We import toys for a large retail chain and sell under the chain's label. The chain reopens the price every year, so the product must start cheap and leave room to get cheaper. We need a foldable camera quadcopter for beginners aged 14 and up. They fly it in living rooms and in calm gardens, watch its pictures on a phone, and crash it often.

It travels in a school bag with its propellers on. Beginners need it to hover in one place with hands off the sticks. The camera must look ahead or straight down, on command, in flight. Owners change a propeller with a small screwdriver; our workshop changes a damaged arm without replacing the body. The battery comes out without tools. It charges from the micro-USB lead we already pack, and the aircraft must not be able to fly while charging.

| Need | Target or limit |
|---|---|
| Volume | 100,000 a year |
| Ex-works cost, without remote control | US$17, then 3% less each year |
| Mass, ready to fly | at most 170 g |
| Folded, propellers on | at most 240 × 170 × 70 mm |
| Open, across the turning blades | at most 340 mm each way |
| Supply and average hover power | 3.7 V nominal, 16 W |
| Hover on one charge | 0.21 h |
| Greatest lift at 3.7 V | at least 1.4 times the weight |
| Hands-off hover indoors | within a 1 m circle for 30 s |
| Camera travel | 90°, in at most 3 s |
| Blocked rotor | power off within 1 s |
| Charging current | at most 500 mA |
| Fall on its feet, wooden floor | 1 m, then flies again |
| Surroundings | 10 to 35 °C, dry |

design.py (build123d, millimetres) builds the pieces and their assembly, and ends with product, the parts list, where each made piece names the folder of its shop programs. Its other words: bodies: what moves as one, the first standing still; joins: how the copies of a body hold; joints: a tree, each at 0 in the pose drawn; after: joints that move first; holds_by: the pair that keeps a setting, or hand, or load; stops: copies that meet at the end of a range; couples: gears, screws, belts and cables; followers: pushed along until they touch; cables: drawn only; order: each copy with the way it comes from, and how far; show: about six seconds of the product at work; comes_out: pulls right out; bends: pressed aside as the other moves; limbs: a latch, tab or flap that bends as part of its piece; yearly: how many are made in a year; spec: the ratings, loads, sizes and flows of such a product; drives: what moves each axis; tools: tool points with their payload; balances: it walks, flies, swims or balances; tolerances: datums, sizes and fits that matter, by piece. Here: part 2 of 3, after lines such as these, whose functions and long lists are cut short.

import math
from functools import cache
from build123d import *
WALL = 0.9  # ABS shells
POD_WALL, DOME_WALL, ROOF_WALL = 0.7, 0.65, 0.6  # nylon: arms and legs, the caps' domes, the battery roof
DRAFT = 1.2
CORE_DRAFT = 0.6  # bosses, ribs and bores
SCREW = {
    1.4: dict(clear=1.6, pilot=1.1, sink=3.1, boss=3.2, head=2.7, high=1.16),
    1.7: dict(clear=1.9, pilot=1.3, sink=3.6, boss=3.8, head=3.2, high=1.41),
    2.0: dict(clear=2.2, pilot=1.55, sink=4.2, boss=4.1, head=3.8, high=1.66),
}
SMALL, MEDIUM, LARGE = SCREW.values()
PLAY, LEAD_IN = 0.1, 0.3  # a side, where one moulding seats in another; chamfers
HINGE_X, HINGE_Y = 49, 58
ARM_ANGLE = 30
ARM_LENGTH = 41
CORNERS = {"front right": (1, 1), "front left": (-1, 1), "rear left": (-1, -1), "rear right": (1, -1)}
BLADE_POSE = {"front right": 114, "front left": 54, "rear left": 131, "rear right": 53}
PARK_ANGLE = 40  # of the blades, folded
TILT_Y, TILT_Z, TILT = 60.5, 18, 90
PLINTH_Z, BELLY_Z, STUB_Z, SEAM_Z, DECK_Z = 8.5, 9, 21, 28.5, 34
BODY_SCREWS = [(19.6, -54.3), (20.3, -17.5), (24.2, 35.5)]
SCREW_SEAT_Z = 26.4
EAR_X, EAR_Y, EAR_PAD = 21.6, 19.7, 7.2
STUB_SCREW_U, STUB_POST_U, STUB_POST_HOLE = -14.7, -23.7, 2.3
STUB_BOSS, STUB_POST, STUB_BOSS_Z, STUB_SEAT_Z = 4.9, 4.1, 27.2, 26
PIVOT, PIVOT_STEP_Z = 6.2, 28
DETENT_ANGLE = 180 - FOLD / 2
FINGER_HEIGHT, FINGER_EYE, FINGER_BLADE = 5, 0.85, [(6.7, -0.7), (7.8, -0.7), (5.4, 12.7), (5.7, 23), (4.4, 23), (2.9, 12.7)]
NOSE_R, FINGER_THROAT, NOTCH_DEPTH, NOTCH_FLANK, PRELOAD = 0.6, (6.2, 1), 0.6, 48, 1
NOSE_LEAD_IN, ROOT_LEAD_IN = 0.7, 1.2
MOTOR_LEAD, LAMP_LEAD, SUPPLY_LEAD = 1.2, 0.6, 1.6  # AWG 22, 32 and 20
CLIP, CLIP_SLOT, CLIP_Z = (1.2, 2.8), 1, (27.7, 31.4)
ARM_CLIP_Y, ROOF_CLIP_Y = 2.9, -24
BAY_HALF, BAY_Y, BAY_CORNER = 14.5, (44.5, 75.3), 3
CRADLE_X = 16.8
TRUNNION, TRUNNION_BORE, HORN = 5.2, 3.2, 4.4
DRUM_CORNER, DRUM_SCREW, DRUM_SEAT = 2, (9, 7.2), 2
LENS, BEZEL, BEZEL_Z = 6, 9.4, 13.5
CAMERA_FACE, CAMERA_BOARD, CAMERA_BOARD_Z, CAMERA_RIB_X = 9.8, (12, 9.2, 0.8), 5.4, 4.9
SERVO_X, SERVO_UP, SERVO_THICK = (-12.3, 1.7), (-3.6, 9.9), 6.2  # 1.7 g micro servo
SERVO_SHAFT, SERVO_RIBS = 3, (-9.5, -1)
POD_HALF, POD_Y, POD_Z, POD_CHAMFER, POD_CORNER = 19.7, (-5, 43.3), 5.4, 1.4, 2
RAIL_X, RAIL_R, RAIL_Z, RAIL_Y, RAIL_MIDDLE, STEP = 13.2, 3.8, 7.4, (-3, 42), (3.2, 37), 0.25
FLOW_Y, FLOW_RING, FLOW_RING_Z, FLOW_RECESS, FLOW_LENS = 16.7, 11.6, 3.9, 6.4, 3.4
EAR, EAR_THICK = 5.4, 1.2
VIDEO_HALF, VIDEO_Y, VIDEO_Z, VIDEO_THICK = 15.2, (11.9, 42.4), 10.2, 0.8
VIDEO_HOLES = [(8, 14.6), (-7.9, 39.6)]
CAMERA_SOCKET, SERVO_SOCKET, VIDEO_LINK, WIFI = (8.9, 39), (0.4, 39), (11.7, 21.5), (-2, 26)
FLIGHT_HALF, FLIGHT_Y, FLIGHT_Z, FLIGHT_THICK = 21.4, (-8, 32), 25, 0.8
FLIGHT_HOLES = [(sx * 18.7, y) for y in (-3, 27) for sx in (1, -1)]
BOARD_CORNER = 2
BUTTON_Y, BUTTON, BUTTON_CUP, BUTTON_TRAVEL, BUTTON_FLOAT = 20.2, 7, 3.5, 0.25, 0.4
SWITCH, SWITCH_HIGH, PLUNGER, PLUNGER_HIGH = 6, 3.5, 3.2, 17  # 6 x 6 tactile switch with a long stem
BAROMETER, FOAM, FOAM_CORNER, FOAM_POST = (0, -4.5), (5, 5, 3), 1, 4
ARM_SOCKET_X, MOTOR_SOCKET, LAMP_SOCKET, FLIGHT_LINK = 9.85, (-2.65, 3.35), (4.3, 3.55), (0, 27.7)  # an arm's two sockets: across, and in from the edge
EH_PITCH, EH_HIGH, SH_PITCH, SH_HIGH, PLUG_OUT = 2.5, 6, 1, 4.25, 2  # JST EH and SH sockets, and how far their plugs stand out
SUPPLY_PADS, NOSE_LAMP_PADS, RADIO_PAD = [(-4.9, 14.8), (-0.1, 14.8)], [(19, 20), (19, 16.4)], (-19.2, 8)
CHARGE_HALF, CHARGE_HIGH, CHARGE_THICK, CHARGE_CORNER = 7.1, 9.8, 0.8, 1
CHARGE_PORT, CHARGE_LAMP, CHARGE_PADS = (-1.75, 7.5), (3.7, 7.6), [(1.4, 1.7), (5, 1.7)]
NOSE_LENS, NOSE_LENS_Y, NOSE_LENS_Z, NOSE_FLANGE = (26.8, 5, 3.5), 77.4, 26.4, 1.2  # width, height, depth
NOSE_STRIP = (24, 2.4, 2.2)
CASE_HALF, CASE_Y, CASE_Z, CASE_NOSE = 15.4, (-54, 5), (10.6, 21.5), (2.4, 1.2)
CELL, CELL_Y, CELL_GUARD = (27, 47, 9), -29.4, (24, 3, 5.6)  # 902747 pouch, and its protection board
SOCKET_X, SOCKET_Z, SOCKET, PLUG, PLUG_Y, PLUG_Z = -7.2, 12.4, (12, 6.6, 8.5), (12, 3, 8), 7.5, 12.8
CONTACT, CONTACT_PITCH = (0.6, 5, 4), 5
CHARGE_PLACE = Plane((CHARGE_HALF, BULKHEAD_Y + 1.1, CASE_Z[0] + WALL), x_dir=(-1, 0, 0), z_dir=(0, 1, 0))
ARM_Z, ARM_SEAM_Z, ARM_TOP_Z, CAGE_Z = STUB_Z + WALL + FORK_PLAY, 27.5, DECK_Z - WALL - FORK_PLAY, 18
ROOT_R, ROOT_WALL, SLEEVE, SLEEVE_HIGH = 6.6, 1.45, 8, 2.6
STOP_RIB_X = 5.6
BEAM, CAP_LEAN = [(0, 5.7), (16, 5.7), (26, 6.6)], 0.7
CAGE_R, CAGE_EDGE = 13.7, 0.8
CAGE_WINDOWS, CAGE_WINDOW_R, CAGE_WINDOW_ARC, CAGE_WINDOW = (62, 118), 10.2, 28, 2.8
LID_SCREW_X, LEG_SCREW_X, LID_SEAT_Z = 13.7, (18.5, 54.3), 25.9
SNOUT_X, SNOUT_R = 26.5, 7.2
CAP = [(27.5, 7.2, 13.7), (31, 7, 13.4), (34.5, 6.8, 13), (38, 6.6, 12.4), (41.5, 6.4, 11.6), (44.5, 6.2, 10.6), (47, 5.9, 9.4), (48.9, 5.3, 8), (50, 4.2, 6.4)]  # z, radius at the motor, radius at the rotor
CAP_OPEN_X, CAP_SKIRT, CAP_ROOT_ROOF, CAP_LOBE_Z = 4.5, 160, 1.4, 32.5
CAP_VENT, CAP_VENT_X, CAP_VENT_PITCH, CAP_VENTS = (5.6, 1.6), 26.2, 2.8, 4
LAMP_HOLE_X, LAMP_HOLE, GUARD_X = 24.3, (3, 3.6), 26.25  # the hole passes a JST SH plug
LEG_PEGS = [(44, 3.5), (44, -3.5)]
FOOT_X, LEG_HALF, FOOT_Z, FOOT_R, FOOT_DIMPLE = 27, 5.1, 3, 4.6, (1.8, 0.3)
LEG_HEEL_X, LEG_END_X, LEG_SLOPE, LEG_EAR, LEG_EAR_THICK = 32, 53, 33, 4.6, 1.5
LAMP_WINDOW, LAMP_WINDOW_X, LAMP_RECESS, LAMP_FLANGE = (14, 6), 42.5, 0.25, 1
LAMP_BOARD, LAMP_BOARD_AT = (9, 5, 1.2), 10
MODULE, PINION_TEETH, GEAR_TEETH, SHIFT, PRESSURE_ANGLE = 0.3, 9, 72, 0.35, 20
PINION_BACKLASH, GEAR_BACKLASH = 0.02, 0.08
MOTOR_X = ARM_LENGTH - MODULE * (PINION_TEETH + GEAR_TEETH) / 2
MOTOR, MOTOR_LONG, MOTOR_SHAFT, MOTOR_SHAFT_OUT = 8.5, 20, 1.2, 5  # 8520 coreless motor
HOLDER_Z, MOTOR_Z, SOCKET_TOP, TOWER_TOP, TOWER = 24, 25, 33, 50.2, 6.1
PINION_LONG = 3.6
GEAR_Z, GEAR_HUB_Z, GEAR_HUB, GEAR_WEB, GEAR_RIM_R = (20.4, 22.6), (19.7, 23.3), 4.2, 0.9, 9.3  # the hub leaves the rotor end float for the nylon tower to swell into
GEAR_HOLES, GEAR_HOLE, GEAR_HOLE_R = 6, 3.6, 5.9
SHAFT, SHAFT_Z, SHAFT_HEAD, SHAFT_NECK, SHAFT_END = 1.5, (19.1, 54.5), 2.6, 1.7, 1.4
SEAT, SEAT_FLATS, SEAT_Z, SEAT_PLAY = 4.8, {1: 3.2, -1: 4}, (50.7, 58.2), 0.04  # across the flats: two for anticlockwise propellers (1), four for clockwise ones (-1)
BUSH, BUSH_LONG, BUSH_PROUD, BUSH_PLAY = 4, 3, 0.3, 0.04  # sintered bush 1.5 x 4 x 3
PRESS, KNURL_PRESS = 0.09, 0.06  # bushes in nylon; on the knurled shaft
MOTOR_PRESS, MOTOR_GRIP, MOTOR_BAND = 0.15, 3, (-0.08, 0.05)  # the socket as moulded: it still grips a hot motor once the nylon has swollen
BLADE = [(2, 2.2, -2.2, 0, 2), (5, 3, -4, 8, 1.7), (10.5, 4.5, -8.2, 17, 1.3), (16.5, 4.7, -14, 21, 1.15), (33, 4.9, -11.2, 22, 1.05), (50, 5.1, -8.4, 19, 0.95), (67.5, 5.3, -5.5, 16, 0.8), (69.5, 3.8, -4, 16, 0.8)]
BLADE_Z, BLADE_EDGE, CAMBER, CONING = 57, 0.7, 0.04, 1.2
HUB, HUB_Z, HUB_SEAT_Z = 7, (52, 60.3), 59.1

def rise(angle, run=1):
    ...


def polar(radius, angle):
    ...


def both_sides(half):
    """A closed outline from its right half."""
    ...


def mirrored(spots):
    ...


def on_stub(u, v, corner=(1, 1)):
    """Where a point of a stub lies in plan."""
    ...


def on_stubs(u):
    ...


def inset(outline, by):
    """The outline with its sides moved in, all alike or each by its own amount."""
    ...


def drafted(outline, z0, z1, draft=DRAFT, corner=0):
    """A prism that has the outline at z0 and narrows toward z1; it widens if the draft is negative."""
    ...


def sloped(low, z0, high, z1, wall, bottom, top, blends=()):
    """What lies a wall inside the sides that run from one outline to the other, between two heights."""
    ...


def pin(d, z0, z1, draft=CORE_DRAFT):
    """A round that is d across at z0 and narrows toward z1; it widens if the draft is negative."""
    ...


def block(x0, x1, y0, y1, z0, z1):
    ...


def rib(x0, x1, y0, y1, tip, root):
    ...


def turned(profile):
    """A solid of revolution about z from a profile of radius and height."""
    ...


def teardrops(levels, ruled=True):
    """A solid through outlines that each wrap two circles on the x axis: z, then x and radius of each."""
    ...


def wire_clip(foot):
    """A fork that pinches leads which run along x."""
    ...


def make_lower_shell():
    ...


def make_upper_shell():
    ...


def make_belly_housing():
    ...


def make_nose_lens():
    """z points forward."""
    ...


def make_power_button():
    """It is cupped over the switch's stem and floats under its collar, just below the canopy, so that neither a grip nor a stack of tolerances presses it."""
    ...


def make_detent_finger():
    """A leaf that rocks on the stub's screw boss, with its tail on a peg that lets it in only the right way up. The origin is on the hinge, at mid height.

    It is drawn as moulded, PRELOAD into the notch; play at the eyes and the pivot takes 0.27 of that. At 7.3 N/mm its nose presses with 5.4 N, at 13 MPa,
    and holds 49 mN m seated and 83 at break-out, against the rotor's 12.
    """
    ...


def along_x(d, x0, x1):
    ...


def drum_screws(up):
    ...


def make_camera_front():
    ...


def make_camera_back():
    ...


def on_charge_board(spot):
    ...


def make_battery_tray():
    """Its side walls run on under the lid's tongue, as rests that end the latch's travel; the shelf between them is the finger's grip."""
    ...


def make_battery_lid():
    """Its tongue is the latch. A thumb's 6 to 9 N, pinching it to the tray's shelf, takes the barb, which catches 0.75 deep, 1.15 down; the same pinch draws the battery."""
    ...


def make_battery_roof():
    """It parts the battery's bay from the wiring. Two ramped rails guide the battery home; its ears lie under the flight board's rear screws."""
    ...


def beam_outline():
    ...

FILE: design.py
@cache
def arm_body(wall=0):
    """The arm's outside, or the room a wall inside it."""
    floor, rim, r = ARM_Z + wall, ARM_SEAM_Z + bool(wall), CAGE_R - wall
    with BuildPart() as body:
        add(sloped(inset(beam_outline(), rise(DRAFT, ARM_SEAM_Z - ARM_Z)), ARM_Z, beam_outline(), ARM_SEAM_Z, wall, floor, rim))
        r_root, lead_in = ROOT_R - wall * ROOT_WALL / POD_WALL, ROOT_LEAD_IN * (1 - wall / POD_WALL)
        foot = r_root - rise(CORE_DRAFT, rim - floor)
        add(turned([(0, floor), *([(foot - lead_in, floor)] if lead_in else []), (foot, floor + lead_in), (r_root, rim), (0, rim)]))
        add(teardrops([(floor, SNOUT_X, SNOUT_R - 0.8 - wall, ARM_LENGTH, r - 0.9), (rim, SNOUT_X, SNOUT_R - wall, ARM_LENGTH, r - 0.15)]))
        add(teardrops([(CAGE_Z + wall, FOOT_X, LEG_HALF - wall, ARM_LENGTH, LEG_HALF - wall), (floor, FOOT_X, LEG_HALF + 0.2 - wall, ARM_LENGTH, LEG_HALF + 0.2 - wall)]))
        low, edge = r - rise(DRAFT, ARM_SEAM_Z - CAGE_Z), CAGE_EDGE - 0.6 * wall
        with Locations((ARM_LENGTH, 0)):
            add(turned([(0, CAGE_Z + wall), (low - edge, CAGE_Z + wall), (low, CAGE_Z + wall + edge), (r, rim), (0, rim)]))
        if not wall:
            add(teardrops([(z, LEG_SCREW_X[0], LEG_EAR / 2 + k, FOOT_X - 2, LEG_EAR / 2 + k) for z, k in ((CAGE_Z, -0.2), (ARM_Z, 0))]))
            with Locations((LEG_SCREW_X[1], 0)):
                add(pin(MEDIUM["boss"], HOLDER_Z, CAGE_Z))
    return body.part


def ear_notch(more=0):
    return pin(MEDIUM["boss"] + 0.2 + more, HOLDER_Z, ARM_SEAM_Z + 1, -DRAFT).moved(Location((LEG_SCREW_X[1], 0)))


def detent_notches():
    """One for open and one for folded: a vee in which the finger's nose lies on both flanks."""
    apex = ROOT_R - NOTCH_DEPTH + NOSE_R - NOSE_R / math.cos(math.radians(NOTCH_FLANK))
    vee = both_sides([(rise(90 - NOTCH_FLANK, r - apex), r) for r in (apex + 0.15, ROOT_R + 0.5)])
    return [drafted(vee, ARM_Z - 0.5, ARM_SEAM_Z + 1, -CORE_DRAFT).rotate(Axis.Z, s * DETENT_ANGLE - 90) for s in (1, -1)]


@cache
def make_arm():
    with BuildPart() as inside:
        add(pin(SLEEVE, ARM_Z + SLEEVE_HIGH, ARM_Z, -DRAFT))
        with Locations((LID_SCREW_X, 0)):
            add(pin(SMALL["sink"] + 2 * POD_WALL, ARM_SEAM_Z, ARM_Z, -CORE_DRAFT))
        with Locations(*[(x, 0) for x in LEG_SCREW_X]):
            add(pin(MEDIUM["boss"] - 0.15, HOLDER_Z, CAGE_Z, -CORE_DRAFT))
        add(rib(LID_SCREW_X, LEG_SCREW_X[0], -1, 1, HOLDER_Z, ARM_Z))
        add(rib(STOP_RIB_X - POD_WALL / 2, STOP_RIB_X + POD_WALL / 2, -ROOT_R, ROOT_R, ARM_SEAM_Z - 0.2, ARM_Z))  # backs the walls where they meet the stops
        add(rib(GUARD_X - POD_WALL / 2, GUARD_X + POD_WALL / 2, -LEG_HALF, LEG_HALF, HOLDER_Z - 2 * PLAY, CAGE_Z))  # keeps the lamp's leads off the pinion
        for s in (1, -1):  # ledges under the holder's spokes
            add(rib(ARM_LENGTH - POD_WALL / 2, ARM_LENGTH + POD_WALL / 2, *sorted((s * (CAGE_R - 2), s * CAGE_R)), HOLDER_Z, CAGE_Z))
        add(arm_body(POD_WALL / 2), mode=Mode.INTERSECT)
    with BuildPart() as arm:
        add(arm_body())
        add(arm_body(POD_WALL), mode=Mode.SUBTRACT)
        add(inside.part)
        with Locations((STOP_RIB_X, ARM_CLIP_Y), (STOP_RIB_X, -ARM_CLIP_Y)):
            add(wire_clip(ARM_Z + POD_WALL))
        with Locations(*LEG_PEGS):
            add(pin(1.6, CAGE_Z, CAGE_Z - 1, 5))
        add([ear_notch(), *detent_notches(), pin(PIVOT + 0.2, ARM_Z, ARM_SEAM_Z, 0)], mode=Mode.SUBTRACT)
        with BuildSketch(Plane.XY.offset(CAGE_Z)):
            for angle in (s * a for a in CAGE_WINDOWS for s in (1, -1)):
                with BuildLine(mode=Mode.PRIVATE) as arc:
                    CenterArc((ARM_LENGTH, 0), CAGE_WINDOW_R, angle - CAGE_WINDOW_ARC / 2, CAGE_WINDOW_ARC)
                SlotArc(arc.edge(), CAGE_WINDOW)
            with Locations((LAMP_HOLE_X, 0)):
                RectangleRounded(*LAMP_HOLE, 0.6)
        extrude(amount=POD_WALL, mode=Mode.SUBTRACT)
        with Locations((LID_SCREW_X, 0)):
            add([pin(SMALL["sink"], LID_SEAT_Z, CAGE_Z, -CORE_DRAFT), pin(SMALL["clear"], LID_SEAT_Z, ARM_SEAM_Z, 0)], mode=Mode.SUBTRACT)
        with Locations(*[(x, 0) for x in LEG_SCREW_X]):
            add(pin(MEDIUM["clear"], CAGE_Z, HOLDER_Z, 0), mode=Mode.SUBTRACT)
    return arm.part


@cache
def cap_body(wall=0):
    """The motor cap's outside, or the room a wall inside it."""
    rim, roof, thin = ARM_SEAM_Z - bool(wall), ARM_TOP_Z - wall, wall * DOME_WALL / POD_WALL
    levels = []
    for k, (z, snout, r) in enumerate(CAP):
        (z0, s0, r0), (z1, s1, r1) = CAP[max(k - 1, 0)], CAP[min(k + 1, len(CAP) - 1)]
        lean = math.atan2(r0 - r1, z1 - z0)
        last = k == len(CAP) - 1
        levels.append((z - (wall if last or not k else thin * math.sin(lean)), SNOUT_X, snout - thin * (0.5 if last else 1), ARM_LENGTH, r - thin * (0.4 if last else math.cos(lean))))
    with BuildPart() as body:
        add(teardrops(levels, ruled=False))
        add(sloped(beam_outline(), ARM_SEAM_Z, inset(beam_outline(), CAP_LEAN), ARM_TOP_Z, wall, rim, roof))
        root = lambda z: (BEAM[0][1] + PLAY - wall - CAP_LEAN * (z - ARM_SEAM_Z) / (ARM_TOP_Z - ARM_SEAM_Z), z)
        add(turned([(0, rim), root(rim), root(roof), (0, roof)]))
        if not wall:
            with Locations((LEG_SCREW_X[1], 0)):
                r = MEDIUM["boss"] / 2
                add(turned([(0, rim), (r, rim), (r - 0.1, CAP_LOBE_Z - 0.8), (r - 0.8, CAP_LOBE_Z), (0, CAP_LOBE_Z)]))
    return body.part


def cap_opening():
    """The root is open behind and on the side of the fold. On the other side its skirt keeps the leads on the pivot, and away from the stop."""
    far = ROOT_R + 2
    return drafted([(0, 0), polar(far, CAP_SKIRT), (-far, -far), (CAP_OPEN_X, -far), (CAP_OPEN_X, 0)], ARM_TOP_Z - CAP_ROOT_ROOF, ARM_SEAM_Z - 1, -DRAFT)


@cache
def make_motor_cap_ccw():
    top = CAP[-1][0]
    with BuildPart() as inside:
        with Locations((LID_SCREW_X, 0)):
            add(pin(SMALL["boss"], ARM_SEAM_Z, top, -CORE_DRAFT))
        with Locations(*[(x, 0) for x in LEG_SCREW_X]):
            add(pin(MEDIUM["boss"] - 0.2, MOTOR_Z, top, -CORE_DRAFT))
        keeper = CAP_VENT_X + 1.5 * CAP_VENT_PITCH  # between two vents; it keeps the motor in its socket
        add(rib(keeper - POD_WALL / 2, keeper + POD_WALL / 2, -2.5, 2.5, MOTOR_Z + MOTOR_LONG + 2 * PLAY, top))
        add(pin(2 * ROOT_R, ARM_TOP_Z - CAP_ROOT_ROOF, ARM_TOP_Z, 0))  # bears on the pivot and the stop, and shuts the arm's clips
        add(cap_body(POD_WALL / 2).fuse(block(0, 60, -5, 5, 0, ARM_SEAM_Z)), mode=Mode.INTERSECT)
    with BuildPart() as cap:
        add(cap_body())
        add(cap_body(POD_WALL), mode=Mode.SUBTRACT)
        add(cap_opening(), mode=Mode.SUBTRACT)
        add(inside.part)
        add(pin(PIVOT, ARM_SEAM_Z, ARM_TOP_Z, 0), mode=Mode.SUBTRACT)
        with Locations((ARM_LENGTH, 0)):
            add(pin(TOWER - 0.35, top - 2, top, 0), mode=Mode.SUBTRACT)
        # The rotor's wash goes in here, over the motor and out of the cage's windows
        with BuildSketch(Plane.XY.offset(top)):
            with Locations((CAP_VENT_X + (CAP_VENTS - 1) * CAP_VENT_PITCH / 2, 0)), GridLocations(CAP_VENT_PITCH, 1, CAP_VENTS, 1):
                SlotOverall(*CAP_VENT, rotation=90)
        extrude(amount=-2 * POD_WALL, mode=Mode.SUBTRACT)
        with Locations((LID_SCREW_X, 0)):
            add(pin(SMALL["pilot"], ARM_SEAM_Z, ARM_TOP_Z - 1.1, 0), mode=Mode.SUBTRACT)
        with Locations(*[(x, 0) for x in LEG_SCREW_X]):
            add(pin(MEDIUM["pilot"], MOTOR_Z, MOTOR_Z + 5.5, 0), mode=Mode.SUBTRACT)
    return cap.part


@cache
def make_motor_cap_cw():
    with BuildPart() as cap:
        add(make_motor_cap_ccw())
        mirror(about=Plane.XZ, mode=Mode.REPLACE)
    return cap.part


def leg_slope(depth=0):
    """The leg's sloping face, or a plane that much inside it; x runs up the slope from the heel."""
    c, s = polar(1, LEG_SLOPE)
    return Plane((LEG_HEEL_X, 0, FOOT_Z), x_dir=(c, 0, s), z_dir=(-s, 0, c)).offset(depth)


@cache
def leg_body(wall=0):
    """The leg's outside, or the room a wall inside it."""
    with BuildPart() as body:
        for z, half in ((FOOT_Z + wall, LEG_HALF - rise(DRAFT, CAGE_Z - FOOT_Z - wall) - wall), (CAGE_Z, LEG_HALF - wall)):
            end = LEG_END_X - 2.2 * wall - LEG_HALF + half
            with BuildSketch(Plane.XY.offset(z)):
                with BuildLine():
                    nose = ThreePointArc((FOOT_X, half), (FOOT_X - half, 0), (FOOT_X, -half))
                    Polyline(nose @ 1, (end, -half), (end, half), nose @ 0)
                make_face()
        loft(ruled=True)
        split(bisect_by=leg_slope(wall))
        with BuildSketch(Plane.XZ.shift_origin((FOOT_X, 0, 0))):
            with BuildLine():
                r, high, (dimple, deep) = FOOT_R - 1.25 * wall, FOOT_Z + wall, FOOT_DIMPLE
                dome = RadiusArc((dimple / 2, wall + deep * bool(wall)), (r, high), -(r * r + FOOT_Z ** 2) / (2 * FOOT_Z))
                Polyline(dome @ 1, (0, high), (0, wall + deep), *([] if wall else [(dimple / 2 - deep, deep)]), dome @ 0)
            make_face()
        revolve(axis=Axis((FOOT_X, 0, 0), (0, 0, 1)))
    return body.part


def lamp_window(play=0):
    with BuildPart() as window:
        with BuildSketch():
            with Locations((LAMP_WINDOW_X, 0)):
                RectangleRounded(LAMP_WINDOW[0] - play, LAMP_WINDOW[1] - play, 1.5)
        extrude(amount=CAGE_Z)
    return window.part


@cache
def make_leg():
    seat = CAGE_Z - LEG_EAR_THICK
    with BuildPart() as leg:
        add(leg_body())
        with BuildSketch(Plane.XY.offset(seat)):
            for x, toward in zip(LEG_SCREW_X, (2.5, -1.2)):
                with Locations((x + toward, 0)):
                    SlotCenterToCenter(2 * abs(toward), LEG_EAR - 0.6)
        extrude(amount=LEG_EAR_THICK)
        add([leg_body(POD_WALL), lamp_window()], mode=Mode.SUBTRACT)
        with Locations(*[(x, 0) for x in LEG_SCREW_X]):
            add([pin(MEDIUM["clear"], seat, CAGE_Z, 0), pin(MEDIUM["sink"], seat, seat - 3, -DRAFT)], mode=Mode.SUBTRACT)
    return leg.part


def lamp_flange():
    """Length of the lamp lens along the slope, and where its middle lies."""
    c, s = polar(1, LEG_SLOPE)
    return LAMP_WINDOW[0] / c + 1.6, (LAMP_WINDOW_X - LEG_HEEL_X + POD_WALL * s) / c


@cache
def make_lamp_lens():
    """A smoked pane, drawn flat: z points into the leg."""
    long, middle = lamp_flange()
    with BuildPart() as lens:
        with BuildSketch():
            RectangleRounded(long, LAMP_WINDOW[1] + 1.4, 1)
        extrude(amount=LAMP_FLANGE)
        with BuildSketch():
            with Locations((-rise(LEG_SLOPE, POD_WALL - LAMP_RECESS) / 2, 0)):
                RectangleRounded(long - 2.1, LAMP_WINDOW[1] - 2 * PLAY, 1.8)
        extrude(amount=LAMP_RECESS - POD_WALL)
    return lens.part


# ---------------------------------------------------------------- rotor drive

@cache
def make_motor_holder():
    """One moulding carries the motor's socket and the bearing tower, and so fixes the gears' centre distance.

    No press fit holds alone: each bush lies between a shoulder and a hub, and the motor between its floor and the cap.
    """
    middle, seat = (HOLDER_Z + TOWER_TOP) / 2, BUSH_LONG - BUSH_PROUD
    with BuildPart() as holder:
        with BuildSketch(Plane.XY.offset(HOLDER_Z)):
            with Locations((sum(LEG_SCREW_X) / 2, 0)):
                SlotCenterToCenter(LEG_SCREW_X[1] - LEG_SCREW_X[0], MEDIUM["boss"] - 0.1)
            with Locations((ARM_LENGTH, 0)):
                Rectangle(2, 2 * (CAGE_R - POD_WALL - 0.35))
        extrude(amount=MOTOR_Z - HOLDER_Z)
        add(rib(MOTOR_X, ARM_LENGTH, -POD_WALL / 2, POD_WALL / 2, SOCKET_TOP - 1, HOLDER_Z))
        with BuildSketch(Plane.XZ):
            Polygon((ARM_LENGTH, MOTOR_Z), (LEG_SCREW_X[1] - 3, MOTOR_Z), (ARM_LENGTH, SOCKET_TOP + 2), align=None)
        extrude(amount=POD_WALL / 2, both=True)
        with Locations((MOTOR_X, 0)):
            add(pin(MOTOR + 2 * POD_WALL + 0.2, HOLDER_Z, SOCKET_TOP))
            # Socket for an 8.5 can: it grips at the foot and opens toward the mouth
            bore = (MOTOR - MOTOR_PRESS) / 2
            add(turned([(0, HOLDER_Z), (2.1, HOLDER_Z), (2.1, MOTOR_Z), (bore, MOTOR_Z), (bore, MOTOR_Z + MOTOR_GRIP), (bore + 0.07, SOCKET_TOP - LEAD_IN), (bore + 0.25, SOCKET_TOP), (0, SOCKET_TOP)]), mode=Mode.SUBTRACT)
        with Locations((ARM_LENGTH, 0)):
            add(pin(TOWER, HOLDER_Z, TOWER_TOP))
            r, waist = (BUSH - PRESS) / 2, BUSH / 2 - 0.3
            lower = [(0, HOLDER_Z), (r + 0.15, HOLDER_Z), (r, HOLDER_Z + 0.3), (r, HOLDER_Z + seat), (waist, HOLDER_Z + seat)]
            add(turned(lower + [(waist - 0.12, middle)] + [(x, 2 * middle - z) for x, z in reversed(lower)]), mode=Mode.SUBTRACT)
        with Locations(*[(x, 0) for x in LEG_SCREW_X]):
            add(pin(MEDIUM["clear"], HOLDER_Z, MOTOR_Z, 0), mode=Mode.SUBTRACT)
    return holder.part


def involute_teeth(teeth, shift, backlash, first=0):
    """The outline of a spur gear, with a tooth at the angle first."""
    pitch, alpha = MODULE * teeth / 2, math.radians(PRESSURE_ANGLE)
    base, tip, root = pitch * math.cos(alpha), pitch + MODULE * (1 + shift), pitch - MODULE * (1.25 - shift)
    involute = lambda a: math.tan(a) - a
    thick = MODULE * (math.pi / 2 + 2 * shift * math.tan(alpha)) - backlash
    half = lambda r: math.degrees(thick / (2 * pitch) + involute(alpha) - involute(math.acos(min(base / r, 1))))
    start, step = max(base, root), 360 / teeth
    radii = (start, (start + tip) / 2, tip)
    with BuildSketch() as outline:
        with BuildLine():
            for angle in (first + k * step for k in range(teeth)):
                for s in (-1, 1):
                    ThreePointArc(*[polar(r, angle + s * half(r)) for r in radii])
                    if root < start:
                        Line(polar(root, angle + s * half(root)), polar(start, angle + s * half(start)))
                Line(polar(tip, angle - half(tip)), polar(tip, angle + half(tip)))
                Line(polar(root, angle + half(root)), polar(root, angle + step - half(root)))
        make_face()
    return outline.sketch


@cache
def make_main_gear():
    with BuildPart() as gear:
        with BuildSketch(Plane.XY.offset(GEAR_Z[0])):
            add(involute_teeth(GEAR_TEETH, -SHIFT, GEAR_BACKLASH, 180 / GEAR_TEETH))
        extrude(amount=GEAR_Z[1] - GEAR_Z[0])
        add(pin(2 * GEAR_RIM_R, GEAR_Z[1], GEAR_Z[0] + GEAR_WEB, 3), mode=Mode.SUBTRACT)
        add([pin(GEAR_HUB, GEAR_Z[0], z, 2) for z in GEAR_HUB_Z])
        with PolarLocations(GEAR_HOLE_R, GEAR_HOLES):
            add(pin(GEAR_HOLE, *GEAR_Z, 0), mode=Mode.SUBTRACT)
        r, (low, high) = (SHAFT_NECK - KNURL_PRESS) / 2, GEAR_HUB_Z
        add(turned([(0, low), (r + 0.2, low), (r, low + LEAD_IN), (r, high), (0, high)]), mode=Mode.SUBTRACT)
    return gear.part


def shaft_profile(stock=0):
    """Radius and height: head, neck for the gear, journal, and the end for the propeller seat."""
    head, neck, r, end, (low, high) = SHAFT_HEAD / 2, SHAFT_NECK / 2, SHAFT / 2 + stock, SHAFT_END / 2, SHAFT_Z
    return [(0, low), (head - 0.2, low), (head, low + 0.2), (head, GEAR_HUB_Z[0]), (neck, GEAR_HUB_Z[0]), (neck, GEAR_HUB_Z[1] - 2 * LEAD_IN), (r, GEAR_HUB_Z[1] - LEAD_IN),
            (r, SEAT_Z[0]), (end, SEAT_Z[0] + LEAD_IN), (end, high - LEAD_IN), (end - 0.15, high), (0, high)]


@cache
def make_rotor_shaft():
    """Knurled inside the gear and the propeller seat, hardened, and ground where it runs in the bushes."""
    with BuildPart() as shaft:
        add(turned(shaft_profile()))
    return shaft.part


def seat_body(hand, play=0):
    """A round with two flats or four, which drive the propeller; neither hand's hub goes on the other's seat."""
    (low, high), half = SEAT_Z, SEAT_FLATS[hand] / 2 + play
    reach = SEAT if hand > 0 else half
    with BuildPart() as body:
        add(pin(SEAT + 2 * play, high, low, -CORE_DRAFT))
        add(rib(-reach, reach, -half, half, high, low), mode=Mode.INTERSECT)
    return body.part


def propeller_seat(hand):
    """Pressed on the shaft, it sets the end float; the propeller's screw goes into its top."""
    (low, high), r, pilot = SEAT_Z, (SHAFT_END - KNURL_PRESS) / 2, SMALL["pilot"] / 2
    with BuildPart() as seat:
        add(seat_body(hand))
        chamfer(seat.edges().group_by(Axis.Z)[-1], LEAD_IN)
        add(turned([(0, low), (r + 0.2, low), (r, low + LEAD_IN), (r, SHAFT_Z[1]), (pilot, SHAFT_Z[1]), (pilot, high), (0, high)]), mode=Mode.SUBTRACT)
    return seat.part


@cache
def make_propeller_seat_ccw():
    return propeller_seat(1)


@cache
def make_propeller_seat_cw():
    return propeller_seat(-1)


def camber_line(station, beyond=0):
    """Leading edge, middle and trailing edge of a blade section, as y and z."""
    radius, lead, trail, angle, thick = station
    z = lambda y: BLADE_Z + rise(CONING, radius) + rise(angle, y)
    middle = (lead + trail) / 2
    return [(lead + beyond, z(lead + beyond)), (middle, z(middle) + CAMBER * (lead - trail) * bool(angle)), (trail - beyond, z(trail - beyond))]


def propeller(seat):
    """An anticlockwise propeller, seen from above, with its hub cut for the seat of hand 1 or -1; the clockwise one is mirrored from it."""
    with BuildPart() as blade:
        for station in BLADE:
            line, halves = camber_line(station), (BLADE_EDGE / 2, station[4] / 2, BLADE_EDGE / 2)
            with BuildSketch(Plane.YZ.offset(station[0])):
                with BuildLine():
                    back, face = (ThreePointArc(*[(y, z + s * h) for (y, z), h in zip(line, halves)]) for s in (1, -1))
                    Line(back @ 0, face @ 0)
                    Line(back @ 1, face @ 1)
                make_face()
        loft(ruled=True)
    with BuildPart() as prop:
        r, (low, high) = HUB / 2, HUB_Z
        add(turned([(0, low), (r - 0.1, low), (r, BLADE_Z), (r - 0.05, high - 0.2), (r - 0.25, high), (0, high)]))
        with PolarLocations(0, 2):
            add(blade.part)
        # The hub is keyed on the seat's flats, and one screw clamps its crown to the seat
        add([seat_body(seat, SEAT_PLAY), pin(SMALL["clear"], SEAT_Z[1], HUB_SEAT_Z, 0), pin(SMALL["sink"], HUB_SEAT_Z, high, -DRAFT)], mode=Mode.SUBTRACT)
    return prop.part


@cache
def make_propeller_ccw():
    return propeller(1)


@cache
def make_propeller_cw():
    with BuildPart() as prop:
        add(propeller(-1))
        mirror(about=Plane.YZ, mode=Mode.REPLACE)
    return prop.part


# ---------------------------------------------------------------- boards

def bare_board(half, ends, thick, holes=(), hole=0, corner=BOARD_CORNER):
    with BuildPart() as board:
        with BuildSketch():
            with Locations((0, sum(ends) / 2)):
                RectangleRounded(2 * half, ends[1] - ends[0], corner)
            for spot in holes:
                with Locations(spot):
                    Circle(hole / 2, mode=Mode.SUBTRACT)
        extrude(amount=thick)
    return board.part


@cache
def make_flight_board():
    return bare_board(FLIGHT_HALF, FLIGHT_Y, FLIGHT_THICK, FLIGHT_HOLES, MEDIUM["clear"])


@cache
def make_video_board():
    return bare_board(VIDEO_HALF, VIDEO_Y, VIDEO_THICK, VIDEO_HOLES, SMALL["clear"])


@cache
def make_charge_board():
    return bare_board(CHARGE_HALF, (0, CHARGE_HIGH), CHARGE_THICK, corner=CHARGE_CORNER)


@cache
def make_barometer_foam():
    """Open-cell foam, self-adhesive on top only: it hangs on the upper shell's post, and its bare face lies over the sensor's port."""
    with BuildPart() as pad:
        with BuildSketch():
            RectangleRounded(*FOAM[:2], FOAM_CORNER)
        extrude(amount=FOAM[2])
    return pad.part


# ---------------------------------------------------------------- bought parts

@cache
def make_screw(d, length):
    """Pan-head tapping screw with a cross recess."""
    r, head, high = d / 2, SCREW[d]["head"] / 2, SCREW[d]["high"]
    with BuildPart() as screw:
        add(turned([(0, -length), (0.2 * r, -length), (r, 0.8 * d - length), (r, 0), (head, 0), (head, 0.58 * high), (0.7 * head, high), (0, high)]))
        with BuildSketch(Plane.XY.offset(high)):
            Rectangle(head * 1.1, 0.2 * d)
            Rectangle(0.2 * d, head * 1.1)
        extrude(amount=-0.5 * high, mode=Mode.SUBTRACT)
    return screw.part


def make_motor():
    with BuildPart() as can:
        add(pin(MOTOR, 0, MOTOR_LONG, 0))
        chamfer(can.edges().filter_by(GeomType.CIRCLE), 0.3)
        add(pin(MOTOR_SHAFT + 0.04, 0, MOTOR_LONG - 1.5, 0), mode=Mode.SUBTRACT)
    return can.part


def make_motor_shaft():
    """The motor comes with its brass pinion on."""
    with BuildPart() as shaft:
        with BuildSketch(Plane.XY.offset(-MOTOR_SHAFT_OUT)):
            add(involute_teeth(PINION_TEETH, SHIFT, PINION_BACKLASH))
        extrude(amount=PINION_LONG)
        add(pin(MOTOR_SHAFT, -MOTOR_SHAFT_OUT, MOTOR_LONG - 1.55, 0))
    return shaft.part


def make_bush():
    with BuildPart() as bush:
        add(pin(BUSH, 0, BUSH_LONG, 0))
        chamfer(bush.edges().filter_by(GeomType.CIRCLE), 0.15)
        Hole((SHAFT + BUSH_PLAY) / 2)
    return bush.part


def make_box(x, y, z):
    with BuildPart() as box:
        Box(x, y, z, align=(Align.CENTER, Align.CENTER, Align.MIN))
    return box.part


def make_servo():
    with BuildPart() as case:
        add(block(*SERVO_X, -SERVO_THICK / 2, SERVO_THICK / 2, *SERVO_UP))
        add(along_x(SERVO_SHAFT + 0.06, SERVO_X[0], SERVO_X[0] + 4), mode=Mode.SUBTRACT)
    return case.part


def make_servo_horn():
    with BuildPart() as horn:
        add(along_x(SERVO_SHAFT, -CRADLE_X, SERVO_X[0] + 3.95))
        add(block(-CRADLE_X, -BAY_HALF, -HORN / 2, HORN / 2, -HORN / 2, HORN / 2))
    return horn.part


def make_nose_camera():
    with BuildPart() as camera:
        add([make_box(*CAMERA_BOARD).moved(Pos(0, 0, CAMERA_BOARD_Z)), block(-4, 4, -4, 4, CAMERA_BOARD_Z + CAMERA_BOARD[2], CAMERA_FACE), pin(LENS, CAMERA_FACE, BEZEL_Z - 0.3, 0)])
        add(pin(LENS - 1.6, BEZEL_Z - 0.3, BEZEL_Z - 0.9, 55), mode=Mode.SUBTRACT)
    return camera.part


def make_flow_camera():
    low = FLOW_RING_Z + 0.4
    with BuildPart() as camera:
        add([block(-3, 3, -3, 3, VIDEO_Z - 3.4, VIDEO_Z), pin(FLOW_LENS, low, VIDEO_Z - 3.4, 0)])
        add(pin(1.6, low, low + 0.3, 55), mode=Mode.SUBTRACT)
    return camera.part


def make_switch():
    with BuildPart() as switch:
        add(make_box(SWITCH, SWITCH, SWITCH_HIGH))
        add(pin(PLUNGER + 0.06, SWITCH_HIGH, 0.5, 0), mode=Mode.SUBTRACT)
    return switch.part


def make_plunger():
    with BuildPart() as plunger:
        add(pin(PLUNGER, 0.5 + BUTTON_TRAVEL, PLUNGER_HIGH, 0))
    return plunger.part


def contacts():
    (x, y, z), face = CONTACT, PLUG_Y - PLUG[1] / 2
    return [block(at - x / 2, at + x / 2, face - y, face, PLUG_Z + 2, PLUG_Z + 2 + z) for at in (-CONTACT_PITCH / 2, CONTACT_PITCH / 2)]


def make_battery_plug():
    with BuildPart() as plug:
        with Locations((0, PLUG_Y, PLUG_Z)):
            add(make_box(*PLUG))
        add(contacts())
    return plug.part


def make_battery_socket():
    with BuildPart() as socket:
        with Locations((0, CASE_Y[1] - SOCKET[1] / 2, SOCKET_Z)):
            add(make_box(*SOCKET))
        with Locations((0, CASE_Y[1] - WALL - 0.6, SOCKET_Z)):
            add(make_box(SOCKET[0] + 1.4, 1, SOCKET[2]))
        add(contacts(), mode=Mode.SUBTRACT)
    return socket.part


def make_cell():
    with BuildPart() as cell:
        add(make_box(*CELL))
        fillet(cell.edges().filter_by(Axis.Y), 1.5)
        with Locations((0, (CELL[1] + CELL_GUARD[1]) / 2)):
            add(make_box(*CELL_GUARD))
    return cell.part


# ---------------------------------------------------------------- wiring

def arm_place(name):
    sx, sy = CORNERS[name]
    return Location((sx * HINGE_X, sy * HINGE_Y, 0), (0, 0, sy * (ARM_ANGLE if sx > 0 else 180 - ARM_ANGLE)))


def arm_spot(name, x, z=0):
    return [*on_stub(x, 0, CORNERS[name]), z]


def by_corner(corner, across, inward):
    """A place on the flight board, measured from the middle of an arm's sockets and in from the edge."""
    sx, sy = corner
    return sx * ARM_SOCKET_X - sy * across, FLIGHT_Y[sy > 0] - sy * inward

def arm_lead(name, core):
    """Cores 0 and 1 feed the motor, 2 and 3 the lamp. They are clipped on both sides of the hinge; folding winds 7.7 mm round the pivot, out of a bow in the stub."""
    (sx, sy), k, motor = CORNERS[name], core % 2, core < 2
    d = MOTOR_LEAD if motor else LAMP_LEAD
    z = CLIP_Z[0] + 2 * LAMP_LEAD * motor + (1.5 - k) * d

    def at(body, u, v, height, du, dv, dz):
        here, on = on_stub(u, v, (sx, sy)), on_stub(u + du, v + dv, (sx, sy))
        return [body, [*here, height], [on[0] - here[0], on[1] - here[1], dz]]

    arm, top = f"{name} arm", MOTOR_Z + MOTOR_LONG
    if motor:
        way = [at(arm, MOTOR_X + 0.4, (k - 0.5) * d, top, 0, 0, 1), at(arm, MOTOR_X - 3, k * d, top + 3.3, -1, 0.2, 0), at(arm, MOTOR_X - 6.2 + 0.4 * k, 0.8 + k * d, top, 0, 0.1, -1),
               at(arm, MOTOR_X - 5.6 + k, ARM_CLIP_Y + k, z + 3.6 + k, 0, 0, -1), at(arm, MOTOR_X - 9.4, ARM_CLIP_Y, z, -1, 0, 0)]
        socket, high = by_corner((sx, sy), MOTOR_SOCKET[0] + (k - 0.5) * EH_PITCH, MOTOR_SOCKET[1]), EH_HIGH
    else:
        end = leg_slope(POD_WALL + LAMP_FLANGE + LAMP_BOARD[2] / 2).from_local_coords((LAMP_BOARD_AT - LAMP_BOARD[0] / 2, 0))
        c, s = polar(1, LEG_SLOPE)
        way = [at(arm, end.X, 0.2 + 0.8 * k, end.Z, -c, 0, -s), at(arm, 30, 0.2 + 0.8 * k, 6.5, -1, 0, 0), at(arm, LAMP_HOLE_X, 0.4 + 0.7 * k, 13, 0, 0, 1), at(arm, LAMP_HOLE_X, 0.4 + 0.7 * k, CAGE_Z + 0.4, 0, 0.1, 1),
               at(arm, 23.2 + 0.4 * k, 2.5 + 0.6 * k, HOLDER_Z, -0.1, 0.15, 1), at(arm, 20, ARM_CLIP_Y, z, -1, 0, 0)]
        socket, high = by_corner((sx, sy), LAMP_SOCKET[0], LAMP_SOCKET[1] + (k - 0.5) * SH_PITCH), SH_HIGH
    way += [at(arm, STOP_RIB_X + 2, ARM_CLIP_Y, z, -1, 0, 0), at(arm, STOP_RIB_X - 0.6, ARM_CLIP_Y, z, -1, 0, 0), at(arm, 0, 3.7, z, -1, 0, 0),
            at("frame", -5.2, 0.7, z, -1, -0.2, 0), at("frame", -9.8, 4.4, z, -0.45, 1, 0), at("frame", -15.5, 8.8, z, -1, 0, 0)]
    (x, y), (clip_x, clip_y), mouth = socket, on_stub(STUB_POST_U, 0, (sx, sy)), FLIGHT_Z + FLIGHT_THICK + high
    inside = [((clip_x, clip_y + s, z), (0, -sy, 0)) for s in (sy, -sy)] + [((sx * 24.5, sy * 41, z), (-sx, -0.3 * sy, 0))]
    if sy > 0:
        inside += [((x + sx * 3.5, 38, z + 3.5), (-sx, -1, 0.7))]
    else:
        inside += [((sx * ARM_SOCKET_X, ROOF_CLIP_Y + s, z), (0, 1, 0)) for s in (-2, 1)]
    inside += [((x, y + sy * 3 * MOTOR_LEAD, mouth + PLUG_OUT + 3 * d), (0, -sy, 0)), ((x, y, mouth + PLUG_OUT), (0, 0, -1)), ((x, y, mouth), (0, 0, -1))]
    way += [["frame", list(spot), list(heading)] for spot, heading in inside]
    colour = (("white", "black") if sx * sy > 0 else ("red", "blue"))[k] if motor else ("red", "black")[k]
    return {"d": d, "finish": f"{colour} plastic", "through": way}


def lead(d, colour, *way):
    return {"d": d, "finish": f"{colour} plastic", "through": [[body, list(spot), list(heading)] for body, spot, heading in way]}


def fuselage_leads():
    video, flight, guard = VIDEO_Z + VIDEO_THICK, FLIGHT_Z + FLIGHT_THICK, CELL_Y + CELL[1] / 2 + CELL_GUARD[1]
    up, down, ahead, back, left, right = (0, 0, 1), (0, 0, -1), (0, 1, 0), (0, -1, 0), (-1, 0, 0), (1, 0, 0)
    plugged = lambda x, y, board: [("frame", (x, y, board + SH_HIGH + out), down) for out in (PLUG_OUT, 0)]
    leads = [
        # Camera and servo leads leave the drum through its hollow trunnion. Their loops over the video board let the belly housing drop 16 mm.
        lead(1.1, "blue", ("camera", (4, TILT_Y + CAMERA_BOARD_Z, TILT_Z - 0.65), back), ("camera", (9, TILT_Y, TILT_Z - 0.65), right), ("camera", (CRADLE_X, TILT_Y, TILT_Z - 0.65), right),
             ("frame", (20.2, TILT_Y - 3.8, 16.6), (-0.2, -1, -0.3)), ("frame", (16.7, 49.5, 13.8), (-0.45, -1, -0.3)), ("frame", (12.4, 45.8, 12.6), (-1, -0.25, 0)), ("frame", (5, 44.8, 13), (-1, -0.2, 0.3)),
             ("frame", (1.6, 42.8, 20), up), ("frame", (4.9, 41, 24), (1, -0.5, 0)), *plugged(*CAMERA_SOCKET, video)),
        *[lead(0.6, colour, ("camera", (SERVO_X[1], TILT_Y - k, TILT_Z + 0.65), right), ("camera", (CRADLE_X, TILT_Y - k, TILT_Z + 0.65), right),
               ("frame", (20.2 - k, TILT_Y - 4, 18), (-0.2, -1, -0.2)), ("frame", (16.7 - k, 49.5, 15.4), (-0.45, -1, -0.3)), ("frame", (10, 45.4, 14.6 + k), left), ("frame", (-1.5, 44.8, 14.6 + k), (-1, -0.2, 0.2)),
               ("frame", (-4.8 + k, 42.4, 19.5), up), ("frame", (-2.2, 40.8, 23 - k), (1, -0.6, 0)), *plugged(SERVO_SOCKET[0] - k / 0.65 * SH_PITCH, SERVO_SOCKET[1], video))
          for colour, k in (("black", -0.65), ("blue", 0), ("white", 0.65))],
        # Link between the boards, with a like loop
        lead(1.2, "white", ("frame", (*VIDEO_LINK, video + SH_HIGH), up), ("frame", (11.2, 26, 21.3), (-0.3, 1, 0)), ("frame", (0, 29, 20), left), ("frame", (-8, 33, 20.5), ahead), ("frame", (-3.5, 36.6, 24), (1, 0, 1)),
             ("frame", (0, 35.4, 31.5), (0, -0.2, 1)), ("frame", (0, 31.4, flight + 10), back), *plugged(*FLIGHT_LINK, flight)),
        # Wi-Fi aerial, out of the belly housing and along the ribs
        lead(1, "white", ("frame", (WIFI[0] - 5, WIFI[1] - 5, video + 2.8), (-1, -0.6, 0)), ("frame", (-RAIL_X + 0.4, 14.6, video + 2.8), back), ("frame", (-RAIL_X, 11.15, VIDEO_Z), down), ("frame", (-RAIL_X, 11.1, PLINTH_Z), (0, -0.1, -1)), ("frame", (-RAIL_X, 7.6, 5.3), back),
             ("frame", (-RAIL_X, 0, 5.15), (0, -1, -0.05)), ("frame", (-RAIL_X, POD_Y[0], 4.75), back), ("frame", (-11.7, -16, 7.3), (0.03, -1, 0.15)), ("frame", (-12, -29, BELLY_Z - 0.6), back)),
        # Aerial of the control radio, a quarter wave long
        lead(0.8, "white", ("frame", (*RADIO_PAD, flight), up), ("frame", (RADIO_PAD[0], RADIO_PAD[1] + 6, 35), ahead), ("frame", (RADIO_PAD[0], RADIO_PAD[1] + 24, 35.5), ahead)),
    ]
    for k, (colour, sx) in enumerate((("red", -1), ("black", 1))):
        pole, pad, guard_top = SOCKET_X + sx * CONTACT_PITCH / 2, on_charge_board(CHARGE_PADS[k]), CASE_Z[0] + WALL + CELL_GUARD[2]
        leads += [
            lead(SUPPLY_LEAD, colour, ("battery", (pole, guard - 2, guard_top), (0, 1, 1.2)), ("battery", (pole, CASE_Y[1] - SOCKET[1], guard_top + 2.3), (0, 1, 0.3))),
            lead(LAMP_LEAD, colour, ("battery", (pad.X, guard, pad.Z), ahead), ("battery", tuple(pad), ahead)),
            lead(SUPPLY_LEAD, colour, ("frame", (pole, PLUG_Y + PLUG[1] / 2, PLUG_Z + 7), ahead), ("frame", (*SUPPLY_PADS[k], FLIGHT_Z), (0.5, 0, 1))),
            lead(0.6, colour, ("frame", (9 - 1.5 * k, NOSE_LENS_Y, NOSE_LENS_Z + NOSE_LENS[1] / 2), back), ("frame", (14, 73.8 - k, 30), (1, -0.5, 0)), ("frame", (19.6 - 0.8 * k, 62, 32), back),
                 ("frame", (19 - 0.8 * k, 40, 35.5), back), ("frame", (NOSE_LAMP_PADS[k][0], NOSE_LAMP_PADS[k][1] + 5, 33 + k), back), ("frame", (*NOSE_LAMP_PADS[k], flight), down)),
        ]
    return leads


# ---------------------------------------------------------------- assembly

if __name__ == "__main__":
    arms = [arm_place(name) for name in CORNERS]
    rotors = [Location(arm_spot(name, ARM_LENGTH), (0, 0, BLADE_POSE[name])) for name in CORNERS]
    motors = [arm * Pos(MOTOR_X, 0, MOTOR_Z) for arm in arms]
    tilt = Pos(0, TILT_Y, TILT_Z)
    forward, rearward, head_down = Rot(-90, 0, 0), Rot(90, 0, 0), Rot(180, 0, 0)
    nose = Pos(0, NOSE_LENS_Y, NOSE_LENS_Z) * forward
    switch = Pos(0, BUTTON_Y, FLIGHT_Z + FLIGHT_THICK)
    motor, motor_shaft, bush, lamp = make_motor(), make_motor_shaft(), make_bush(), make_box(*LAMP_BOARD)

    assembly = Compound(children=[
        Location() * make_lower_shell(),  # Lower shell-1
        Location() * make_upper_shell(),  # Upper shell-1
        Location() * make_belly_housing(),  # Belly housing-1
        nose * make_nose_lens(),  # Nose lens-1
        nose * Pos(0, -NOSE_LENS[1] / 2) * make_box(*NOSE_STRIP),  # Nose lamp-1
        Pos(0, BUTTON_Y) * make_power_button(),  # Power button-1
        Pos(0, 0, FLIGHT_Z) * make_flight_board(),  # Flight board-1
        switch * make_switch(),  # Power switch-1
        switch * make_plunger(),  # Switch plunger-1
        Pos(*BAROMETER, FLIGHT_Z + FLIGHT_THICK) * make_barometer_foam(),  # Barometer foam-1
        Pos(0, 0, VIDEO_Z) * make_video_board(),  # Video board-1
        Pos(0, FLOW_Y) * make_flow_camera(),  # Flow camera-1
        tilt * forward * make_camera_front(),  # Camera front-1
        tilt * rearward * make_camera_back(),  # Camera back-1
        tilt * forward * make_nose_camera(),  # Nose camera-1
        tilt * make_servo(),  # Tilt servo-1
        tilt * make_servo_horn(),  # Servo horn-1
        Location() * make_battery_tray(),  # Battery tray-1
        Location() * make_battery_lid(),  # Battery lid-1
        Pos(0, CELL_Y, CASE_Z[0] + WALL) * make_cell(),  # Cell-1
        CHARGE_PLACE.location * make_charge_board(),  # Charge board-1
        Pos(SOCKET_X, 0) * make_battery_socket(),  # Battery socket-1
        Pos(SOCKET_X, 0) * make_battery_plug(),  # Battery plug-1
        Location() * make_battery_roof(),  # Battery roof-1
        *[arm * make_arm() for arm in arms],  # Arm
        *[arm * make_motor_cap_ccw() for arm in arms[0::2]],  # Motor cap CCW
        *[arm * make_motor_cap_cw() for arm in arms[1::2]],  # Motor cap CW
        *[arm * make_leg() for arm in arms],  # Leg
        *[arm * leg_slope(POD_WALL).location * Pos(lamp_flange()[1], 0) * make_lamp_lens() for arm in arms],  # Lamp lens
        *[arm * leg_slope(POD_WALL + LAMP_FLANGE).location * Pos(LAMP_BOARD_AT, 0) * lamp for arm in arms],  # Arm lamp
        *[arm * make_motor_holder() for arm in arms],  # Motor holder
        *[arm * Pos(ARM_LENGTH, 0, z) * bush for arm in arms for z in (HOLDER_Z - BUSH_PROUD, TOWER_TOP + BUSH_PROUD - BUSH_LONG)],  # Bush
        *[place * motor for place in motors[0::2]],  # Motor CCW
        *[place * motor for place in motors[1::2]],  # Motor CW
        *[place * motor_shaft for place in motors[0::2]],  # Motor shaft CCW
        *[place * motor_shaft for place in motors[1::2]],  # Motor shaft CW
        *[arm * Pos(ARM_LENGTH, 0) * make_main_gear() for arm in arms],  # Main gear
        *[rotor * make_rotor_shaft() for rotor in rotors],  # Rotor shaft
        *[rotor * make_propeller_seat_ccw() for rotor in rotors[0::2]],  # Propeller seat CCW
        *[rotor * make_propeller_seat_cw() for rotor in rotors[1::2]],  # Propeller seat CW
        *[rotor * make_propeller_ccw() for rotor in rotors[0::2]],  # Propeller CCW
        *[rotor * make_propeller_cw() for rotor in rotors[1::2]],  # Propeller CW
        *[arm * Pos(0, 0, STUB_Z + WALL + FINGER_HEIGHT / 2) * Rot(180 * (k % 2), 0, 0) * make_detent_finger() for k, arm in enumerate(arms)],  # Detent finger
        *[rotor * Pos(0, 0, HUB_SEAT_Z) * make_screw(1.4, 4) for rotor in rotors],  # Hub screw
        *[arm * Pos(LID_SCREW_X, 0, LID_SEAT_Z) * head_down * make_screw(1.4, 5) for arm in arms],  # Cap screw
        *[arm * Pos(x, 0, CAGE_Z - LEG_EAR_THICK) * head_down * make_screw(1.7, 13) for arm in arms for x in LEG_SCREW_X],  # Leg screw
        *[Pos(*spot, SCREW_SEAT_Z) * head_down * make_screw(2.0, 6) for spot in on_stubs(0)],  # Hinge screw
        *[Pos(*spot, STUB_SEAT_Z) * head_down * make_screw(1.4, 6) for spot in on_stubs(STUB_SCREW_U)],  # Stub screw
        *[Pos(*spot, SCREW_SEAT_Z) * head_down * make_screw(1.7, 6) for spot in mirrored(BODY_SCREWS)],  # Shell screw
        *[Pos(*spot, PLINTH_Z - EAR_THICK) * head_down * make_screw(1.7, 6) for spot in mirrored([(EAR_X, EAR_Y)])],  # Ear screw
        *[Pos(*spot, FLIGHT_Z + FLIGHT_THICK) * make_screw(1.7, 6) for spot in FLIGHT_HOLES],  # Flight board screw
        *[Pos(*spot, VIDEO_Z + VIDEO_THICK) * make_screw(1.4, 4) for spot in VIDEO_HOLES],  # Video board screw
        *[tilt * rearward * Pos(*spot, DRUM_SEAT) * make_screw(1.4, 6) for spot in drum_screws(1)],  # Camera screw
    ])

UP, DOWN = [0, 0, 1], [0, 0, -1]
LIMBS = [(name, k + 1, f"{('CCW', 'CW')[k % 2]}-{k // 2 + 1}") for k, name in enumerate(CORNERS)]  # name, number, and hand with its number
RATIO = GEAR_TEETH / PINION_TEETH


def copies(piece, count):
    return [f"{piece}-{k + 1}" for k in range(count)]


def pair(piece, n):
    return [f"{piece}-{2 * n - 1}", f"{piece}-{2 * n}"]


def put(what, way=None, travel=0):
    return {"put": what if isinstance(what, list) else [what], **({"from": list(way), "travel": travel} if way else {})}


def moulded(folder, material, finish, **more):
    return {"folder": folder, "material": material, "finish": finish, **more}


def parked(fold):
    """Joint values with the arms folded that far and all blades lying parallel, so that they pass each other."""
    return {**{f"{name} fold": fold for name in CORNERS}, **{f"{name} rotor": 2160 + fold + (PARK_ANGLE - BLADE_POSE[name]) * (1 if n % 2 else -1) for name, n, hand in LIMBS}}


def arm_steps(name, n, hand):
    """The arm goes onto its leg while it is still open: the lamp's plug comes up through its floor, and all four leads are laid from above before the cap shuts them in."""
    return [
        {"group": f"{name} gear", "steps": [put(f"Rotor shaft-{n}"), put(f"Main gear-{n}", UP, 42)]},
        {"group": f"{name} drive", "steps": [put(f"Motor holder-{n}"), put(pair("Bush", n)[0], DOWN, 6), put(pair("Bush", n)[1], UP, 6), put([f"Motor {hand}", f"Motor shaft {hand}"], UP, 34),
                                             put(f"@{name} gear", DOWN, 42), put(f"Propeller seat {hand}", UP, 8)]},
        {"group": f"{name} arm", "steps": [put(f"Leg-{n}"), put(f"Lamp lens-{n}", UP, 18), put(f"Arm lamp-{n}", UP, 18), put(f"Arm-{n}", UP, 6), put(f"@{name} drive", UP, 16),
                                           put(f"Motor cap {hand}", UP, 38), put(f"Cap screw-{n}", DOWN, 30), put(pair("Leg screw", n), DOWN, 32)]},
    ]


BLACK, GLOSS = "#232426 plastic", "#0e0f10 plastic"
MOTOR_NAME = "8520 coreless motor 3.7 V 7 W, 53,500 rpm unloaded, with its 9-tooth module 0.3 pinion (profile shift +0.35) and 170 mm {} to a JST EH plug"
SERVO_NAME = "1.7 g micro servo 3.7 V with its horn"
SWITCH_NAME = "tactile switch 6 x 6 x 17, 3.5 N"

product = {
    "name": "Folding camera quadcopter",
    "yearly": 100000,
    "balances": True,
    "pieces": {
        "Lower shell": moulded("lower_shell", "ABS", BLACK),
        "Upper shell": moulded("upper_shell", "ABS", BLACK),
        "Belly housing": moulded("belly_housing", "ABS", BLACK),
        "Nose lens": moulded("nose_lens", "PC", "white plastic"),
        "Power button": moulded("power_button", "ABS", BLACK),
        "Camera front": moulded("camera_front", "ABS", GLOSS),
        "Camera back": moulded("camera_back", "ABS", GLOSS),
        "Battery tray": moulded("battery_tray", "ABS", BLACK),
        "Battery lid": moulded("battery_lid", "ABS", BLACK),
        "Battery roof": moulded("battery_roof", "PA6", BLACK),
        "Arm": moulded("arm", "PA6", BLACK),
        "Motor cap CCW": moulded("motor_cap_ccw", "PA6", BLACK),
        "Motor cap CW": moulded("motor_cap_cw", "PA6", BLACK),
        "Leg": moulded("leg", "PA6", BLACK),
        "Lamp lens": moulded("lamp_lens", "PC", "#303336 plastic"),
        "Motor holder": moulded("motor_holder", "PA6", BLACK),
        "Main gear": moulded("main_gear", "acetal (POM)", "white plastic"),
        "Propeller CCW": moulded("propeller_ccw", "PP", BLACK),
        "Propeller CW": moulded("propeller_cw", "PP", BLACK),
        "Detent finger": moulded("detent_finger", "acetal (POM)", BLACK, flexible=True),
        "Propeller seat CCW": moulded("propeller_seat_ccw", "acetal (POM)", BLACK),
        "Propeller seat CW": moulded("propeller_seat_cw", "acetal (POM)", BLACK),
        "Rotor shaft": {"folder": "rotor_shaft", "material": "stainless steel 420", "finish": "stainless steel"},
        "Flight board": {"folder": "flight_board", "material": "FR4", "finish": "green plastic"},
        "Video board": {"folder": "video_board", "material": "FR4", "finish": "black plastic"},
        "Charge board": {"folder": "charge_board", "material": "FR4", "finish": "green plastic"},
        "Barometer foam": {"folder": "barometer_foam", "material": "foam", "finish": "black foam"},
        "Motor CCW": {"bought": MOTOR_NAME.format("black and white leads"), "finish": "nickel", "material": "steel", "grams": 5.2},
        "Motor shaft CCW": {"bought": MOTOR_NAME.format("black and white leads"), "finish": "brass", "material": "steel", "grams": 0.28},
        "Motor CW": {"bought": MOTOR_NAME.format("red and blue leads"), "finish": "nickel", "material": "steel", "grams": 5.2},
        "Motor shaft CW": {"bought": MOTOR_NAME.format("red and blue leads"), "finish": "brass", "material": "steel", "grams": 0.28},
        "Bush": {"bought": "oil-filled sintered bronze bush 1.5 x 4 x 3", "finish": "bronze", "material": "sintered bronze", "grams": 0.21},
        "Tilt servo": {"bought": SERVO_NAME, "finish": "blue plastic", "grams": 1.55},
        "Servo horn": {"bought": SERVO_NAME, "finish": "white plastic", "grams": 0.15},
        "Nose camera": {"bought": "wide-angle 1080p USB camera module 5 V 0.4 W, with its lead to a 5-pole JST SH plug", "finish": "black plastic", "grams": 1.2},
        "Flow camera": {"bought": "optical-flow camera module 6 x 6, 3 V 0.03 W", "finish": "black plastic", "grams": 0.3},
        "Arm lamp": {"bought": "chip LED module 9 x 5 with resistor, 3.7 V 20 mA, with leads to a JST SH plug", "finish": "white plastic", "grams": 0.1},
        "Nose lamp": {"bought": "white LED strip 24 mm with resistor, 3.7 V 40 mA", "finish": "white plastic", "grams": 0.15},
        "Power switch": {"bought": SWITCH_NAME, "finish": "steel", "grams": 0.25},
        "Switch plunger": {"bought": SWITCH_NAME, "finish": "black plastic", "grams": 0.15},
        "Cell": {"bought": "lithium polymer cell 902747, 3.7 V 1100 mAh 15C, with protection board (15 A cut-off) and thermistor", "finish": "aluminium", "grams": 22},
        "Battery socket": {"bought": "2-pole blade battery socket, 5 mm pitch, 20 A", "finish": "black plastic", "material": "PA6", "grams": 0.8},
        "Battery plug": {"bought": "2-pole blade battery plug, 5 mm pitch, 20 A", "finish": "black plastic", "material": "PA6", "grams": 0.6},
        **{name: {"bought": f"TAPPING {size}", "finish": finish} for name, size, finish in (
            ("Hub screw", "1.4x4", "blackened steel"), ("Cap screw", "1.4x5", "blackened steel"), ("Leg screw", "1.7x13", "nickel"), ("Hinge screw", "2x6", "blackened steel"),
            ("Stub screw", "1.4x6", "blackened steel"), ("Shell screw", "1.7x6", "blackened steel"), ("Ear screw", "1.7x6", "nickel"), ("Flight board screw", "1.7x6", "nickel"),
            ("Video board screw", "1.4x4", "nickel"), ("Camera screw", "1.4x6", "blackened steel"))},
    },
    "bodies": {
        "frame": ["Lower shell-1", "Upper shell-1"],
        **{f"{name} arm": [f"{piece}-{n}" for piece in ("Arm", "Leg", "Lamp lens", "Arm lamp", "Motor holder", "Cap screw")] + [f"Motor cap {hand}", f"Motor {hand}", *pair("Bush", n), *pair("Leg screw", n)] for name, n, hand in LIMBS},
        **{f"{name} rotor": [f"Rotor shaft-{n}", f"Main gear-{n}", f"Propeller seat {hand}", f"Propeller {hand}", f"Hub screw-{n}"] for name, n, hand in LIMBS},
        **{f"{name} armature": [f"Motor shaft {hand}"] for name, n, hand in LIMBS},
        "camera": ["Camera front-1", "Camera back-1", "Nose camera-1", "Tilt servo-1", *copies("Camera screw", 2)],
        "battery": ["Battery tray-1", "Battery lid-1", "Cell-1", "Battery socket-1", "Charge board-1"],
        "button": ["Power button-1"],
        "plunger": ["Switch plunger-1"],
    },
    "joins": [
        ["Nose lens-1", "Lower shell-1", "glue"], ["Nose lamp-1", "Nose lens-1", "glue"], ["Battery plug-1", "Lower shell-1", "glue"],
        ["Power switch-1", "Flight board-1", "solder"], ["Flow camera-1", "Video board-1", "solder"], ["Barometer foam-1", "Upper shell-1", "glue"],
        ["Nose camera-1", "Camera front-1", "glue"], ["Battery lid-1", "Battery tray-1", "weld"], ["Cell-1", "Battery tray-1", "glue"],
        *[join for name, n, hand in LIMBS for join in (
            [f"Propeller seat {hand}", f"Rotor shaft-{n}", "press"], [f"Main gear-{n}", f"Rotor shaft-{n}", "press"], [f"Motor {hand}", f"Motor holder-{n}", "press"],
            *[[bush, f"Motor holder-{n}", "press"] for bush in pair("Bush", n)], [f"Lamp lens-{n}", f"Leg-{n}", "glue"], [f"Arm lamp-{n}", f"Lamp lens-{n}", "glue"])],
    ],
